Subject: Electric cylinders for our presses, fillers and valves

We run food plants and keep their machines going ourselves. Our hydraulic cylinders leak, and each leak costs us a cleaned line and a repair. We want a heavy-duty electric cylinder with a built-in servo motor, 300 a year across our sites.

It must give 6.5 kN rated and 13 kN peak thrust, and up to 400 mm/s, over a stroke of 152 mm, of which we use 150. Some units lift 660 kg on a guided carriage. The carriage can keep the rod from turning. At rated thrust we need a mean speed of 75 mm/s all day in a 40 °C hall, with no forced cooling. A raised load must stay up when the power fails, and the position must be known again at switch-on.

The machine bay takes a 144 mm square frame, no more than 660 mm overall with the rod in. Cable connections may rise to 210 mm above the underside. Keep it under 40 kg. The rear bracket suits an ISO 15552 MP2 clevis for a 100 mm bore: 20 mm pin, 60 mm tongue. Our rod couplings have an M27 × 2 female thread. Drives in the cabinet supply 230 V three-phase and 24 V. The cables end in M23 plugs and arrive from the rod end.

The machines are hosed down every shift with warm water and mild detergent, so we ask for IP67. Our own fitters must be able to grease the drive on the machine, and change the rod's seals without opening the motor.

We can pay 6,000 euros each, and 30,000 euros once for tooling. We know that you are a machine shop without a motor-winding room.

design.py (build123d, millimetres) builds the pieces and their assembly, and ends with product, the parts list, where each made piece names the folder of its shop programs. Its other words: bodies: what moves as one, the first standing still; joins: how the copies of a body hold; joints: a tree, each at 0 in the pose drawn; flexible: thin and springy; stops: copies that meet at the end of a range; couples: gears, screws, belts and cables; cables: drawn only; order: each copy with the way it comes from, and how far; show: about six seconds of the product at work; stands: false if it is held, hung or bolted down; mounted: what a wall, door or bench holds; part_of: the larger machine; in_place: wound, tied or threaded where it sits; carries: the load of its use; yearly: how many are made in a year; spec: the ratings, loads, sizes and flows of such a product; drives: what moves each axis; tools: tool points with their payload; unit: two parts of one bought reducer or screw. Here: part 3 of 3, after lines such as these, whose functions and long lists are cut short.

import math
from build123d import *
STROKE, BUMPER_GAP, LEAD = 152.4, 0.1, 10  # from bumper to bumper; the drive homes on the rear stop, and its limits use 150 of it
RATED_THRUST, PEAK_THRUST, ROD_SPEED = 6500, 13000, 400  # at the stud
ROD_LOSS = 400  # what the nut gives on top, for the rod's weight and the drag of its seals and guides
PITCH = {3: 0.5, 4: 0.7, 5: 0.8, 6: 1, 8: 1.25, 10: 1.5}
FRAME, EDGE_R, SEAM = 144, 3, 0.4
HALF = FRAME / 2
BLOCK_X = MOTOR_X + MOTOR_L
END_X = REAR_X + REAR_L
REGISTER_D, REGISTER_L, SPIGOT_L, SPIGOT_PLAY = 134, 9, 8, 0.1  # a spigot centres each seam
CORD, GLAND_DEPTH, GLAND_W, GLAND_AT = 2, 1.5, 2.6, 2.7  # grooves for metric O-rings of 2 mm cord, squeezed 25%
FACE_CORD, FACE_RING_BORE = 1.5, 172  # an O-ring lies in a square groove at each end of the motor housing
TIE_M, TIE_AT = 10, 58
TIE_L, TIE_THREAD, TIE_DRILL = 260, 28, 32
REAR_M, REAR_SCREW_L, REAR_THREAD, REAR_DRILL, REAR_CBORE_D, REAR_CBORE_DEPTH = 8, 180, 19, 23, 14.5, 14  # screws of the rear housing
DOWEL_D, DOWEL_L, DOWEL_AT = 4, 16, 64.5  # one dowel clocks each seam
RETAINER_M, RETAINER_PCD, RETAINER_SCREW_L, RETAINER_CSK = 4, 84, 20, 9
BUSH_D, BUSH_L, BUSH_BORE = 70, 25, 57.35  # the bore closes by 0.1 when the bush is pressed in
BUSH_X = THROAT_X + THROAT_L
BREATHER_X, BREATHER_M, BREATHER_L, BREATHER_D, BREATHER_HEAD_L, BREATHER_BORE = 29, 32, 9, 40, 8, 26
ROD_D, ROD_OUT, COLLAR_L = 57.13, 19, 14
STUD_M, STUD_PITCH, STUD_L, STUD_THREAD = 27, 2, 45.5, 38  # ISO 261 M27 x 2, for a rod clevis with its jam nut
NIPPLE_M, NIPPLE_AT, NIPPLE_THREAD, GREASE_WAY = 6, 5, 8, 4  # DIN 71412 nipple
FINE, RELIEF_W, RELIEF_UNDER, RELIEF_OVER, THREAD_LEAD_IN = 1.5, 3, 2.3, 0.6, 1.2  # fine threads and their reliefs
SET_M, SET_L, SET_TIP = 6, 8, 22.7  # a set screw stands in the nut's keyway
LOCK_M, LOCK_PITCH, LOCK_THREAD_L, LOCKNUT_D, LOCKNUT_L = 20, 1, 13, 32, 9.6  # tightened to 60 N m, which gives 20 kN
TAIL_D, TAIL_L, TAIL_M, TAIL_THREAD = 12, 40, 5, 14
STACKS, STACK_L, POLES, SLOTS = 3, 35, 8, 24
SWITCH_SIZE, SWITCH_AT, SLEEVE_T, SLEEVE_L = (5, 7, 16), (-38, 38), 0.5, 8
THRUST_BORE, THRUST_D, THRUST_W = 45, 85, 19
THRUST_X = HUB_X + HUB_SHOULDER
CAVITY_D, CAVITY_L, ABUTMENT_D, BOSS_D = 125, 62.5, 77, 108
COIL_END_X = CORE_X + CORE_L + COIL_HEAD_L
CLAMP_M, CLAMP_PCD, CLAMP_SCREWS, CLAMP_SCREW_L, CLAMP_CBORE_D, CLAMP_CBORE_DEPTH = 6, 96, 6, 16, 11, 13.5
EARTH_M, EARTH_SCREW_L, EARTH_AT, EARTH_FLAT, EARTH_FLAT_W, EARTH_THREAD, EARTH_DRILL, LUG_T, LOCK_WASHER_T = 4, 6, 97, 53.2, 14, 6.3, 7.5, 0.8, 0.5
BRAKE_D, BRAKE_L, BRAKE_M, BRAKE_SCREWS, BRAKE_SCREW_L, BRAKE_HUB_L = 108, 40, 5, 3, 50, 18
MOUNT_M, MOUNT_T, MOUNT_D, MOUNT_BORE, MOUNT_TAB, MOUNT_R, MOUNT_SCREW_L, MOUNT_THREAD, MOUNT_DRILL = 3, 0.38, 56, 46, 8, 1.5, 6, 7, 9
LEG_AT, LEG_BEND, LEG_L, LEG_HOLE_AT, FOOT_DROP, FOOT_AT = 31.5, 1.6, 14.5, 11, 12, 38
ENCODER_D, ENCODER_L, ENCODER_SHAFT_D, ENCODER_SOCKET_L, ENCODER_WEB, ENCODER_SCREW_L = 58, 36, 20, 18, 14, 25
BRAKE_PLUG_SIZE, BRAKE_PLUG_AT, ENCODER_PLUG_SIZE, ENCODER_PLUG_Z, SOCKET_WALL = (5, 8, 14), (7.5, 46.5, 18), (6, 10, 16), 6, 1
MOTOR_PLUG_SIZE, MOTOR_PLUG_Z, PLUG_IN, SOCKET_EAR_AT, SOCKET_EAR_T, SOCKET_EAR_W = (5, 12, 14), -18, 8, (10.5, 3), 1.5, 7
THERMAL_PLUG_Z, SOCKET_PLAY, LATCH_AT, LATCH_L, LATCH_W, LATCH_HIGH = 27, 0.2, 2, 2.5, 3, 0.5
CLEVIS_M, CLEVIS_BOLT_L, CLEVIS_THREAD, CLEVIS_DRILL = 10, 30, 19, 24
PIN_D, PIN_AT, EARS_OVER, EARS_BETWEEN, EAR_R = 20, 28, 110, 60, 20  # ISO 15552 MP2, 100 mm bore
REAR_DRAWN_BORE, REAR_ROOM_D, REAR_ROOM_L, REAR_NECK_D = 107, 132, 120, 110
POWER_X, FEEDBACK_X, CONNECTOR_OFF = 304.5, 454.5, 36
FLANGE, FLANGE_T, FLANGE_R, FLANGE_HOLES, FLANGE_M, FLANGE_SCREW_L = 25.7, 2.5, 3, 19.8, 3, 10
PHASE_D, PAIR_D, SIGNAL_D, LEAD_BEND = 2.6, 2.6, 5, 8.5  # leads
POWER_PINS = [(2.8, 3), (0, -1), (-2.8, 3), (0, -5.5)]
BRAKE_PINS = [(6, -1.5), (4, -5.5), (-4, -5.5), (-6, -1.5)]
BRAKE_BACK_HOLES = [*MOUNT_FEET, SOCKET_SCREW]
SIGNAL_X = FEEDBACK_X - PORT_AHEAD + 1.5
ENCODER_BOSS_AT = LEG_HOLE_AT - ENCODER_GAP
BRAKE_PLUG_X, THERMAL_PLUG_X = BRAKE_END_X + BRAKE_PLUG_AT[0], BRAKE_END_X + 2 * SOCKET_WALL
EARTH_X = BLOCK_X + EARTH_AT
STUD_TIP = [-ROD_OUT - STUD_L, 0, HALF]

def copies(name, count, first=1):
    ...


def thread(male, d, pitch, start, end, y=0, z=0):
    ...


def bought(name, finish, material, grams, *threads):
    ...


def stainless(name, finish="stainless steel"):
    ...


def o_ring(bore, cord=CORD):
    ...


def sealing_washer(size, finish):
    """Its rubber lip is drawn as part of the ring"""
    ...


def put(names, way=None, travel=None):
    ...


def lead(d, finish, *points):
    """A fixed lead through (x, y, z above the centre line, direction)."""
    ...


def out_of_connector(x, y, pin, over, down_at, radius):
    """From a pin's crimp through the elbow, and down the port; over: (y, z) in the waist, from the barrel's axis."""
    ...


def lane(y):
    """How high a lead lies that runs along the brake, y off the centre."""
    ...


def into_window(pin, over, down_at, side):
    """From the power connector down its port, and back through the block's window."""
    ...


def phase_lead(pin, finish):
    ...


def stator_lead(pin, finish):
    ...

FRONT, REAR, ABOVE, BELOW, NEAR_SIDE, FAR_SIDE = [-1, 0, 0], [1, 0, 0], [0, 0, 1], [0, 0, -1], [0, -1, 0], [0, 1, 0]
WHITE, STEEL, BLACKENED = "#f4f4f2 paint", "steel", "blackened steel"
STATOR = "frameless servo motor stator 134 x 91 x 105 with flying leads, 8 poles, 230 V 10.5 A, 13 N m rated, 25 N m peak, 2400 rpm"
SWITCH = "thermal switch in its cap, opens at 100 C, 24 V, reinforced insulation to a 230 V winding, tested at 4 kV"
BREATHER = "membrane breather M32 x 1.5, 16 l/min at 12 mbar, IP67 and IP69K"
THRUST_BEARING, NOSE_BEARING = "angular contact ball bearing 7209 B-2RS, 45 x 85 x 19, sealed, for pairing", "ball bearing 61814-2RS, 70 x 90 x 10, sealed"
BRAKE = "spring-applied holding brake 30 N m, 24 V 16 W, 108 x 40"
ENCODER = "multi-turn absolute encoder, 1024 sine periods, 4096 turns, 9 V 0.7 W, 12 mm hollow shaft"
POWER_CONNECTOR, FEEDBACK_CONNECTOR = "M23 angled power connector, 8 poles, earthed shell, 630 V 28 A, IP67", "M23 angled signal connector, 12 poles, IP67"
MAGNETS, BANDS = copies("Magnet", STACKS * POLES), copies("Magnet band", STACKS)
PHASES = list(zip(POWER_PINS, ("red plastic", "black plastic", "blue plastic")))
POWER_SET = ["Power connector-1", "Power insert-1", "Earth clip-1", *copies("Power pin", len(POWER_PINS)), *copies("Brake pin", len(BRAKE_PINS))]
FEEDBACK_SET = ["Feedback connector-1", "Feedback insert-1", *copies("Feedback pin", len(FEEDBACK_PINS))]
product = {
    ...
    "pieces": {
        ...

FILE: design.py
        "Stator winding": bought(STATOR, "copper", "copper", 1450),
        "Stator key": bought("parallel key DIN 6885 A 4 x 4 x 40", STEEL, "steel C45", 5),
        "Motor socket": bought("keyed socket with screw ear, 3 poles, 500 V 15 A, 30 A peak", "white plastic", "PA6-GF30 V0", 3),
        "Motor plug": bought("keyed plug, 3 poles, 500 V 15 A, 30 A peak", "white plastic", "PA6-GF30 V0", 3),
        "Thermal switch": bought(SWITCH, "white plastic", "PBT-GF30 V0", 2),
        "Switch sleeve": bought(SWITCH, "#d8c890 plastic", "polyester and aramid paper", 0.3),
        "Front potting": bought("heat-conducting epoxy potting compound, front dose", "grey plastic", "epoxy", 80),
        "Rear potting": bought("heat-conducting epoxy potting compound, rear dose", "grey plastic", "epoxy", 60),
        "Magnet": bought("NdFeB N42SH rotor magnet, loaf section 26 x 5.5 x 35", "nickel", "NdFeB", 33),
        "Magnet band": bought("glass banding tape 12 x 0.3", "#d8c890 plastic", "glass fibre tape", 2),
        "Thrust bearing outer ring": bought(THRUST_BEARING, STEEL, "bearing steel 100Cr6", 190),
        "Thrust bearing inner ring": bought(THRUST_BEARING, STEEL, "bearing steel 100Cr6", 230),
        "Nose bearing outer ring": bought(NOSE_BEARING, STEEL, "bearing steel 100Cr6", 65),
        "Nose bearing inner ring": bought(NOSE_BEARING, STEEL, "bearing steel 100Cr6", 75),
        "Brake body": bought(BRAKE, "zinc steel", "mild steel S235", 1550, *[thread(False, MOUNT_M, PITCH[MOUNT_M], BRAKE_L, BRAKE_L - MOUNT_THREAD, y, z) for y, z in BRAKE_BACK_HOLES]),
        "Brake disc": bought(BRAKE, BLACKENED, "steel C45", 170),
        "Brake plug": bought("keyed plug, 2 poles, 24 V 3 A", "white plastic", "PA6-GF30 V0", 1),
        "Thermal socket": bought("keyed socket with adhesive foot, 2 poles, 24 V 3 A", "yellow plastic", "PA6-GF30 V0", 1),
        "Thermal plug": bought("keyed plug, 2 poles, 24 V 3 A, yellow", "yellow plastic", "PA6-GF30 V0", 1),
        "Encoder body": bought(ENCODER, "#7a5450 paint", "aluminium A380", 190,
                               *[{"male": False, "d": MOUNT_M, "pitch": PITCH[MOUNT_M], "from": [ENCODER_BOSS_AT, side * LEG_AT, 0],
                                  "to": [ENCODER_BOSS_AT, side * (LEG_AT - MOUNT_THREAD), 0]} for side in (-1, 1)]),
        "Encoder shaft": bought(ENCODER, "stainless steel", "stainless steel 303", 60),
        "Encoder plug": bought("keyed plug, 8 poles, shielded", "white plastic", "PA6-GF30 V0", 2),
        "Power connector": bought(POWER_CONNECTOR, WHITE, "zinc", 75),
        "Power insert": bought(POWER_CONNECTOR, "light grey plastic", "PA6-GF30 V0", 5),
        "Earth clip": bought(POWER_CONNECTOR, "silver", "phosphor bronze", 0.05),
        "Power pin": bought(POWER_CONNECTOR, "silver", "brass C360", 0.5),
        "Brake pin": bought(POWER_CONNECTOR, "silver", "brass C360", 0.1),
        "Feedback connector": bought(FEEDBACK_CONNECTOR, WHITE, "zinc", 75),
        "Feedback insert": bought(FEEDBACK_CONNECTOR, "light grey plastic", "PA6-GF30 V0", 3),
        "Feedback pin": bought(FEEDBACK_CONNECTOR, "gold", "brass C360", 0.07),
        "Earth lug": bought("ring terminal M4, 1.5 mm2", "tin", "copper", 1),
        "Earth washer": bought("serrated lock washer DIN 6798 A4.3", "zinc steel", "spring steel", 0.2),  # its teeth drawn flat
        "Wiper": bought("rod wiper 57 x 67 x 4", "light grey rubber", "rubber FKM", 8),
        "Rod seal": bought("U-cup rod seal 57 x 67 x 6", "black rubber", "rubber FKM", 9),
        "Shaft seal": bought("radial shaft seal DIN 3760 A 55 x 72 x 8", "brown rubber", "rubber FKM", 25),
        "Guide strip": bought("PTFE-bronze guide strip 15 x 2, cut and curled to a split ring", "#6b4f35 plastic", "PTFE", 17),
        "Breather": bought(BREATHER, "white plastic", "PA6-GF30 V0", 15, thread(True, BREATHER_M, FINE, 0, -BREATHER_L)),
        "Breather membrane": bought(BREATHER, "white plastic", "PTFE", 0.2),
        "Seam sealant": bought("food-grade silicone sealant, dose for the seam", "white rubber", "silicone", 0.6),
        "Clevis sealant": bought("food-grade silicone sealant, dose for the clevis", "white rubber", "silicone", 6),
        "Grease nipple": bought("grease nipple M6, cone head as DIN 71412, 7 across flats, 20.5 long", "stainless steel", "stainless steel 316", 4,
                                {"male": True, "d": NIPPLE_M, "pitch": PITCH[NIPPLE_M], "from": [0, 0, 0], "to": [0, 0, -5.5]}),
        "Locknut": bought("self-locking bearing nut GUK M20 x 1", "zinc steel", "steel C45", 30, thread(False, LOCK_M, LOCK_PITCH, 0, LOCKNUT_L)),
        "Brake key": bought("parallel key DIN 6885 A 6 x 6 x 14", STEEL, "steel C45", 4),
        "Circlip": {**bought("circlip DIN 471 18 x 1.2", BLACKENED, "spring steel", 1), "flexible": True},
        "Bush ring": {**bought("snap ring for bores SB 70, 2.3 x 1.5", BLACKENED, "spring steel", 6), "flexible": True},
        "Seam O-ring": o_ring(REGISTER_D - 2 * CORD),
        "Clevis O-ring": o_ring(REAR_NECK_D),
        "Plug O-ring": o_ring(37.5),
        "Breather O-ring": o_ring(BREATHER_M),
        "Face O-ring": bought(f"O-ring {FACE_RING_BORE} x {FACE_CORD}, laid in a square groove", "black rubber", "rubber FKM", 2),
        "Seam dowel": stainless(f"ISO2338 {DOWEL_D}x{DOWEL_L}"),
        "Tie bolt": bought(f"hexagon bolt M{TIE_M} x {TIE_L}, 16 across flats, 45 of thread, A4-80", WHITE, "stainless steel 316", 172,
                           {"male": True, "d": TIE_M, "pitch": PITCH[TIE_M], "from": [0, 0, 45 - TIE_L], "to": [0, 0, -TIE_L]}),
        "Tie washer": sealing_washer(TIE_M, WHITE),
        "Housing washer": sealing_washer(REAR_M, "stainless steel"),
        "Housing screw": stainless(f"ISO4762 M{REAR_M}x{REAR_SCREW_L}"),
        "Clevis bolt": stainless(f"ISO4017 M{CLEVIS_M}x{CLEVIS_BOLT_L}", WHITE),
        "Clevis washer": sealing_washer(CLEVIS_M, WHITE),
        "Retainer screw": stainless(f"ISO10642 M{RETAINER_M}x{RETAINER_SCREW_L}"),
        "Flange screw": stainless(f"ISO4762 M{FLANGE_M}x{FLANGE_SCREW_L}", WHITE),
        "Clamp screw": {"bought": f"ISO4762 M{CLAMP_M}x{CLAMP_SCREW_L}"},
        "Brake screw": {"bought": f"ISO4762 M{BRAKE_M}x{BRAKE_SCREW_L}"},
        "Earth screw": {"bought": f"ISO4762 M{EARTH_M}x{EARTH_SCREW_L}"},
        "Socket screw": {"bought": f"ISO4762 M{MOUNT_M}x{MOUNT_SCREW_L}"},
        "Foot screw": {"bought": f"ISO4762 M{MOUNT_M}x{MOUNT_SCREW_L}"},
        "Mount screw": {"bought": f"ISO4762 M{MOUNT_M}x{MOUNT_SCREW_L}"},
        "Encoder screw": {"bought": f"ISO4762 M{TAIL_M}x{ENCODER_SCREW_L}"},
        "Nut set screw": {"bought": f"ISO4026 M{SET_M}x{SET_L}"},
    },
    "bodies": {
        "body": ["Bearing block-1"],
        "rotor": ["Rotor tube-1", *MAGNETS, *BANDS, "Nose bearing inner ring-1", "Rotor hub-1", *copies("Thrust bearing inner ring", 2),
                  "Ball screw-1", "Tip bumper-1", "Thrust washer-1", "Locknut-1", "Brake key-1", "Brake disc-1", "Circlip-1", "Encoder shaft-1", "Encoder screw-1"],
        "rod": ["Thrust tube-1", "Rod end-1", "Grease nipple-1", "Tube plug-1", "Plug O-ring-1", "Grease tube-1", "Ring bumper-1", "Nut carrier-1", "Ball nut-1",
                "Guide strip-1", "Nut set screw-1", "Locking cap-1"],
    },

    "joins": [
        ["Rod bush-1", "Front head-1", "press"],
        ["Bush ring-1", "Front head-1", "snap"],
        ["Lead guard-1", "Bearing block-1", "press"],
        ["Seam dowel-1", "Motor housing-1", "press"],
        ["Seam dowel-2", "Bearing block-1", "press"],
        ["Seam dowel-3", "Bearing block-1", "press"],
        ["Stator core-1", "Motor housing-1", "press"],
        ["Stator key-1", "Stator core-1", "glue"],
        ["Front potting-1", "Motor housing-1", "glue"],
        ["Rear potting-1", "Motor housing-1", "glue"],
        ["Switch sleeve-1", "Stator winding-1", "glue"],
        ["Seam sealant-1", "Rear housing-1", "glue"],
        ["Clevis sealant-1", "Rear housing-1", "glue"],
        ["Shaft seal-1", "Clamp ring-1", "press"],
        ["Thermal socket-1", "Brake body-1", "glue"],
        ["Motor plug-1", "Motor socket-1", "snap"],
        ["Brake plug-1", "Brake body-1", "snap"],
        ["Thermal plug-1", "Thermal socket-1", "snap"],
        ["Encoder plug-1", "Encoder body-1", "snap"],
        ["Rotor hub-1", "Rotor tube-1", "press"],
        ["Ball screw-1", "Rotor hub-1", "press"],
        *[[name, "Rotor tube-1", "glue"] for name in MAGNETS],
        *[[name, MAGNETS[k * POLES], "glue"] for k, name in enumerate(BANDS)],  # each band is bonded to all eight magnets of its stack
        ["Nose bearing inner ring-1", "Rotor tube-1", "press"],
        *[[ring, "Rotor hub-1", "press"] for ring in copies("Thrust bearing inner ring", 2)],
        ["Tip bumper-1", "Ball screw-1", "snap"],
        ["Circlip-1", "Ball screw-1", "snap"],
        ["Guide strip-1", "Nut carrier-1", "snap"],
        # The rod's threads carry the screw's torque both ways: locking compound holds and seals them.
        ["Rod end-1", "Thrust tube-1", "glue"],
        ["Thrust tube-1", "Nut carrier-1", "glue"],
        ["Locking cap-1", "Nut carrier-1", "glue"],
    ],
    "joints": [
        {"name": "stroke", "type": "slide", "on": "body", "moves": "rod", "at": [BUSH_X + BUSH_L / 2, 0, HALF], "axis": FRONT, "range": [0, STROKE]},
        {"name": "rotor", "type": "hinge", "on": "body", "moves": "rotor", "at": [THRUST_X + THRUST_W, 0, HALF], "axis": REAR},
    ],
    "stops": [
        {"joint": "stroke", "at": 0, "between": ["Tube plug-1", "Tip bumper-1"]},
        {"joint": "stroke", "at": STROKE, "between": ["Ring bumper-1", "Rod bush-1"]},
    ],
    # The stator drives the rotor across a 0.7 mm air gap. Bearings, seals and guide strip take 0.8 N m.
    # On a 10 mm lead, at 90%, 13 N m then give 6.9 kN at the nut, and 25 N m give 13.7 kN; 2400 rpm give 400 mm/s.
    # The rated thrust turns the screw back with 9.3 N m; the brake holds 30.
    "couples": [{"follows": "rotor", "drive": "stroke", "ratio": 360 / LEAD, "between": ["Ball screw-1", "Ball nut-1"], "unit": True}],
    "drives": [{"joint": "stroke", "by": ["Stator core-1", "Rotor tube-1"], "rated": RATED_THRUST + ROD_LOSS, "peak": PEAK_THRUST + ROD_LOSS, "speed": ROD_SPEED, "brake": True}],
    "tools": [{"on": "Rod end-1", "at": STUD_TIP, "payload_kg": 660}],  # the rated thrust, as a guided load along the rod
    # Supply. The servo drive with its 20 A fuses, the 24 V unit with its 2 A fuse and the stop button stand in the machine's cabinet; the leads end at the two connectors.
    #   Motor: 230 V three-phase from the drive, 10.5 A rated and 20.5 A peak; power connector, three 1.5 mm2 leads, motor plug, and the stator's own leads.
    #   Earth: power connector, 1.5 mm2 lead, lug and screw of its own on the bearing block; the bare, dry seam faces carry it to the other sections, and a clip to the connector's shell.
    #   Brake: 24 V 0.66 A from the drive's brake relay; power connector, two-core lead, brake plug. It holds when the current is off.
    #   Encoder: 9 V 0.08 A from the drive, with sine, cosine and data back; feedback connector, shielded eight-core lead, encoder plug.
    #   Thermal switch: 24 V input of the drive; feedback connector, two-core lead, thermal plug, and the switch's own lead. It opens at 100 C and trips the drive.
    #   Each connector comes as a tested harness with its plugs and lug on. All four plugs meet their sockets behind the brake.
    #   A lead of several cores is drawn as one, and ends at one of its pins
    #   The stop button opens both safe-torque-off channels of the drive and drops the brake relay.
    "cables": [
        *[phase_lead(*phase) for phase in PHASES],
        *[stator_lead(*phase) for phase in PHASES],
        lead(PHASE_D, "green plastic", *into_window(POWER_PINS[3], (-1.5, -5), -4, -5.6), (EARTH_X, 18, EARTH_FLAT + 1.5, [0, -1, 0.25]), (EARTH_X, 13, EARTH_FLAT + 2.2, [0, -1, 0])),
        lead(PAIR_D, "white plastic", *into_window(BRAKE_PINS[1], (2, -5), -4, 5.6), (BRAKE_PLUG_X - LEAD_BEND, BRAKE_PLUG_AT[1], lane(BRAKE_PLUG_AT[1]), REAR),
             (BRAKE_PLUG_X, BRAKE_PLUG_AT[1], lane(BRAKE_PLUG_AT[1]) - LEAD_BEND, BELOW), (BRAKE_PLUG_X, BRAKE_PLUG_AT[1], BRAKE_PLUG_AT[2] - PLUG_IN + BRAKE_PLUG_SIZE[2], BELOW)),
        lead(SIGNAL_D, "grey plastic", *out_of_connector(FEEDBACK_X, -CONNECTOR_OFF, (0, 2.5), (0, 2.5), SIGNAL_X - FEEDBACK_X, 16),
             (SIGNAL_X, -CONNECTOR_OFF, ENCODER_PLUG_Z - PLUG_IN + ENCODER_PLUG_SIZE[2], BELOW)),
        lead(PAIR_D, "yellow plastic", *out_of_connector(FEEDBACK_X, -CONNECTOR_OFF, (0, -6), (0, -5.2), -8, LEAD_BEND), (FEEDBACK_X - 8, -CONNECTOR_OFF, THERMAL_PLUG_Z + 9, BELOW),
             (FEEDBACK_X - 17, -CONNECTOR_OFF, THERMAL_PLUG_Z, FRONT), (THERMAL_PLUG_X + BRAKE_PLUG_SIZE[2], -CONNECTOR_OFF, THERMAL_PLUG_Z, FRONT)),
        lead(PAIR_D, "yellow plastic", (THERMAL_PLUG_X + 2, -CONNECTOR_OFF, THERMAL_PLUG_Z + BRAKE_PLUG_SIZE[0] / 2 + SOCKET_WALL, ABOVE),
             (THERMAL_PLUG_X + 2, -CONNECTOR_OFF, lane(CONNECTOR_OFF) - 9, ABOVE), (THERMAL_PLUG_X - 7, -CONNECTOR_OFF, lane(CONNECTOR_OFF), FRONT),
             (BLOCK_X + CAVITY_L, -CONNECTOR_OFF, lane(CONNECTOR_OFF), FRONT), (BLOCK_X, *SWITCH_AT, FRONT), (COIL_END_X + SLEEVE_T + SWITCH_SIZE[0], *SWITCH_AT, FRONT)),
    ],
    "order": [
        {"group": "core", "steps": [put(["Stator core-1", "Stator winding-1"]), put("Stator key-1", [0, 1, -1], 15), put(["Switch sleeve-1", "Thermal switch-1"], REAR, 20)]},
        {"group": "stator", "steps": [
            put("Motor housing-1"),
            put("Seam dowel-1", FRONT, 20),
            put("@core", FRONT, 190),
            {"put": ["Front potting-1", "Rear potting-1"], "in_place": "poured"},
        ]},
        {"group": "rotor", "steps": [
            put("Rotor tube-1"),
            put("Rotor hub-1", REAR, 20),
            put(["Nose bearing inner ring-1", "Nose bearing outer ring-1"], FRONT, 20),
            *[put(name, [0, -math.sin(k * math.tau / POLES), math.cos(k * math.tau / POLES)], 15) for k, name in enumerate(MAGNETS)],
            {"put": BANDS, "in_place": "wound"},
        ]},
        {"group": "tube", "steps": [put("Thrust tube-1"), put("Ring bumper-1", REAR, 30)]},
        {"group": "rod", "steps": [
            put("Nut carrier-1"),
            put("Guide strip-1", REAR, 40),
            put(["Ball nut-1", "Ball screw-1"], REAR, 270),
            put("Locking cap-1", REAR, 170),
            put("Nut set screw-1", ABOVE, 20),
            put("Tip bumper-1", FRONT, 20),
            put("Grease tube-1", FRONT, 205),
            put("@tube", FRONT, 205),
        ]},
        {"group": "breather", "steps": [put(["Breather-1", "Breather membrane-1"]), put("Breather O-ring-1", NEAR_SIDE, 15)]},
        {"group": "head", "steps": [put("Front head-1"), put("Rod bush-1", REAR, 60), put("Bush ring-1", REAR, 35), put("Face O-ring-1", REAR, 15)]},
        {"group": "retainer", "steps": [put("Retainer-1"), put("Wiper-1", FRONT, 15)]},
        {"group": "clamp", "steps": [put("Clamp ring-1"), put("Shaft seal-1", REAR, 30)]},
        {"group": "plug", "steps": [put("Tube plug-1"), put("Plug O-ring-1", REAR, 15)]},
        {"group": "encoder", "steps": [
            put(["Encoder body-1", "Encoder shaft-1"]),
            put("Encoder mount-1", FRONT, 30),
            put("Mount screw-1", NEAR_SIDE, 20),
            put("Mount screw-2", FAR_SIDE, 20),
        ]},
        put("Bearing block-1"),
        put("Seam dowel-2", FRONT, 20),
        put("Seam dowel-3", REAR, 60),
        put(["Thrust bearing outer ring-1", "Thrust bearing inner ring-1"], REAR, 50),
        put(["Thrust bearing outer ring-2", "Thrust bearing inner ring-2"], REAR, 30),
        put("Face O-ring-2", FRONT, 15),
        put("Seam O-ring-1", REAR, 65),
        put("Lead guard-1", FRONT, 90),
        put("@rotor", FRONT, 160),  # a sleeve backs the bearings' inner rings
        put("@rod", FRONT, 410),
        put("Thrust washer-1", REAR, 90),  # a hollow ram stands on its rim, and draws the taper home by the screw's thread with 45 kN
        put("Locknut-1", REAR, 85),  # it stands clear of the block, open to a hook spanner
        put("@clamp", REAR, 95),  # the shaft seal's lip, and its hollow toward the sealed bearings, are packed with 3 g of grease
        put(copies("Clamp screw", CLAMP_SCREWS), REAR, 40),
        # The stator rides on four guide rods in the block's tie bolt holes, over a plastic shim round the magnets; its two sockets go ahead through their windows.
        put("@stator", FRONT, 320),
        put("@head", FRONT, 80),
        put(copies("Tie washer", 4), FRONT, 20),
        put(copies("Tie bolt", 4), FRONT, 270),
        put("@breather", FAR_SIDE, 25),
        put("Rod seal-1", FRONT, 25),
        put("@retainer", FRONT, 20),
        put(copies("Retainer screw", 4), FRONT, 30),
        put("@plug", FRONT, 50),
        put("Rod end-1", FRONT, 30),
        put("Grease nipple-1", ABOVE, 50),
        put("Brake key-1", ABOVE, 60),
        put(["Brake body-1", "Brake disc-1"], REAR, 75),
        put(copies("Brake screw", BRAKE_SCREWS), REAR, 70),
        put("Circlip-1", REAR, 55),
        put("Motor socket-1", REAR, 30),
        put("Socket screw-1", REAR, 30),
        put("Thermal socket-1", REAR, 30),
        put("Connector gasket-1", ABOVE, 10),
        put(POWER_SET, ABOVE, 20),  # its plugs and lug go ahead, down the port and out of the window
        put(copies("Flange screw", 4), ABOVE, 55),
        {"put": ["Motor plug-1"], "path": [[0, 0, PLUG_IN + 1], [30, 0, 0]]},
        put("Brake plug-1", ABOVE, 45),
        put("Earth lug-1", ABOVE, 25),
        put("Earth washer-1", ABOVE, 25),
        put("Earth screw-1", ABOVE, 30),
        put("@encoder", REAR, 40),
        put(copies("Foot screw", 2), REAR, 60),
        put("Encoder screw-1", REAR, 45),
        put("Rear housing-1", REAR, 170),
        put(copies("Housing washer", 4), REAR, 20),
        put(copies("Housing screw", 4), REAR, 200),
        put("Connector gasket-2", ABOVE, 10),
        put(FEEDBACK_SET, ABOVE, 20),  # its two plugs go ahead down the port, and are plugged in through the open rear end
        put(copies("Flange screw", 4, 5), ABOVE, 55),
        put("Thermal plug-1", REAR, 80),
        {"put": ["Encoder plug-1"], "path": [[0, 0, PLUG_IN + 1], [50, 0, 0]]},
        put("Clevis O-ring-1", REAR, 35),
        put("Clevis-1", REAR, 40),
        put(copies("Clevis washer", 4), REAR, 70),
        put(copies("Clevis bolt", 4), REAR, 100),
        {"put": ["Seam sealant-1", "Clevis sealant-1"], "in_place": "poured"},
    ],
    "show": [
        {"move": {"stroke": STROKE - 30}, "seconds": 1.2},
        {"move": {"stroke": STROKE}, "seconds": 1.3},
        {"move": {"stroke": 0}, "seconds": 1.3},
        {"move": {"stroke": STROKE / 2}, "seconds": 0.8},
        {"move": {"stroke": STROKE}, "seconds": 0.7},
        {"move": {"stroke": 0}, "seconds": 1.2},
    ],
    "carries": [{"on": ["Rod end-1"], "newtons": PEAK_THRUST, "way": REAR}],
    "stands": False,
    "mounted": ["Clevis-1"],
    "part_of": "food plant press, filler or valve",
    "spec": {
        "grams": 34300,
        "size": [ROD_OUT + STUD_L + END_X + PIN_AT + EAR_R, FRAME, 186],
        "volts": 230, "watts": 3300, "ip": 67,  # watts: at the shaft
        "mates": [["Rod end-1", "M27x2"]],
    },
}
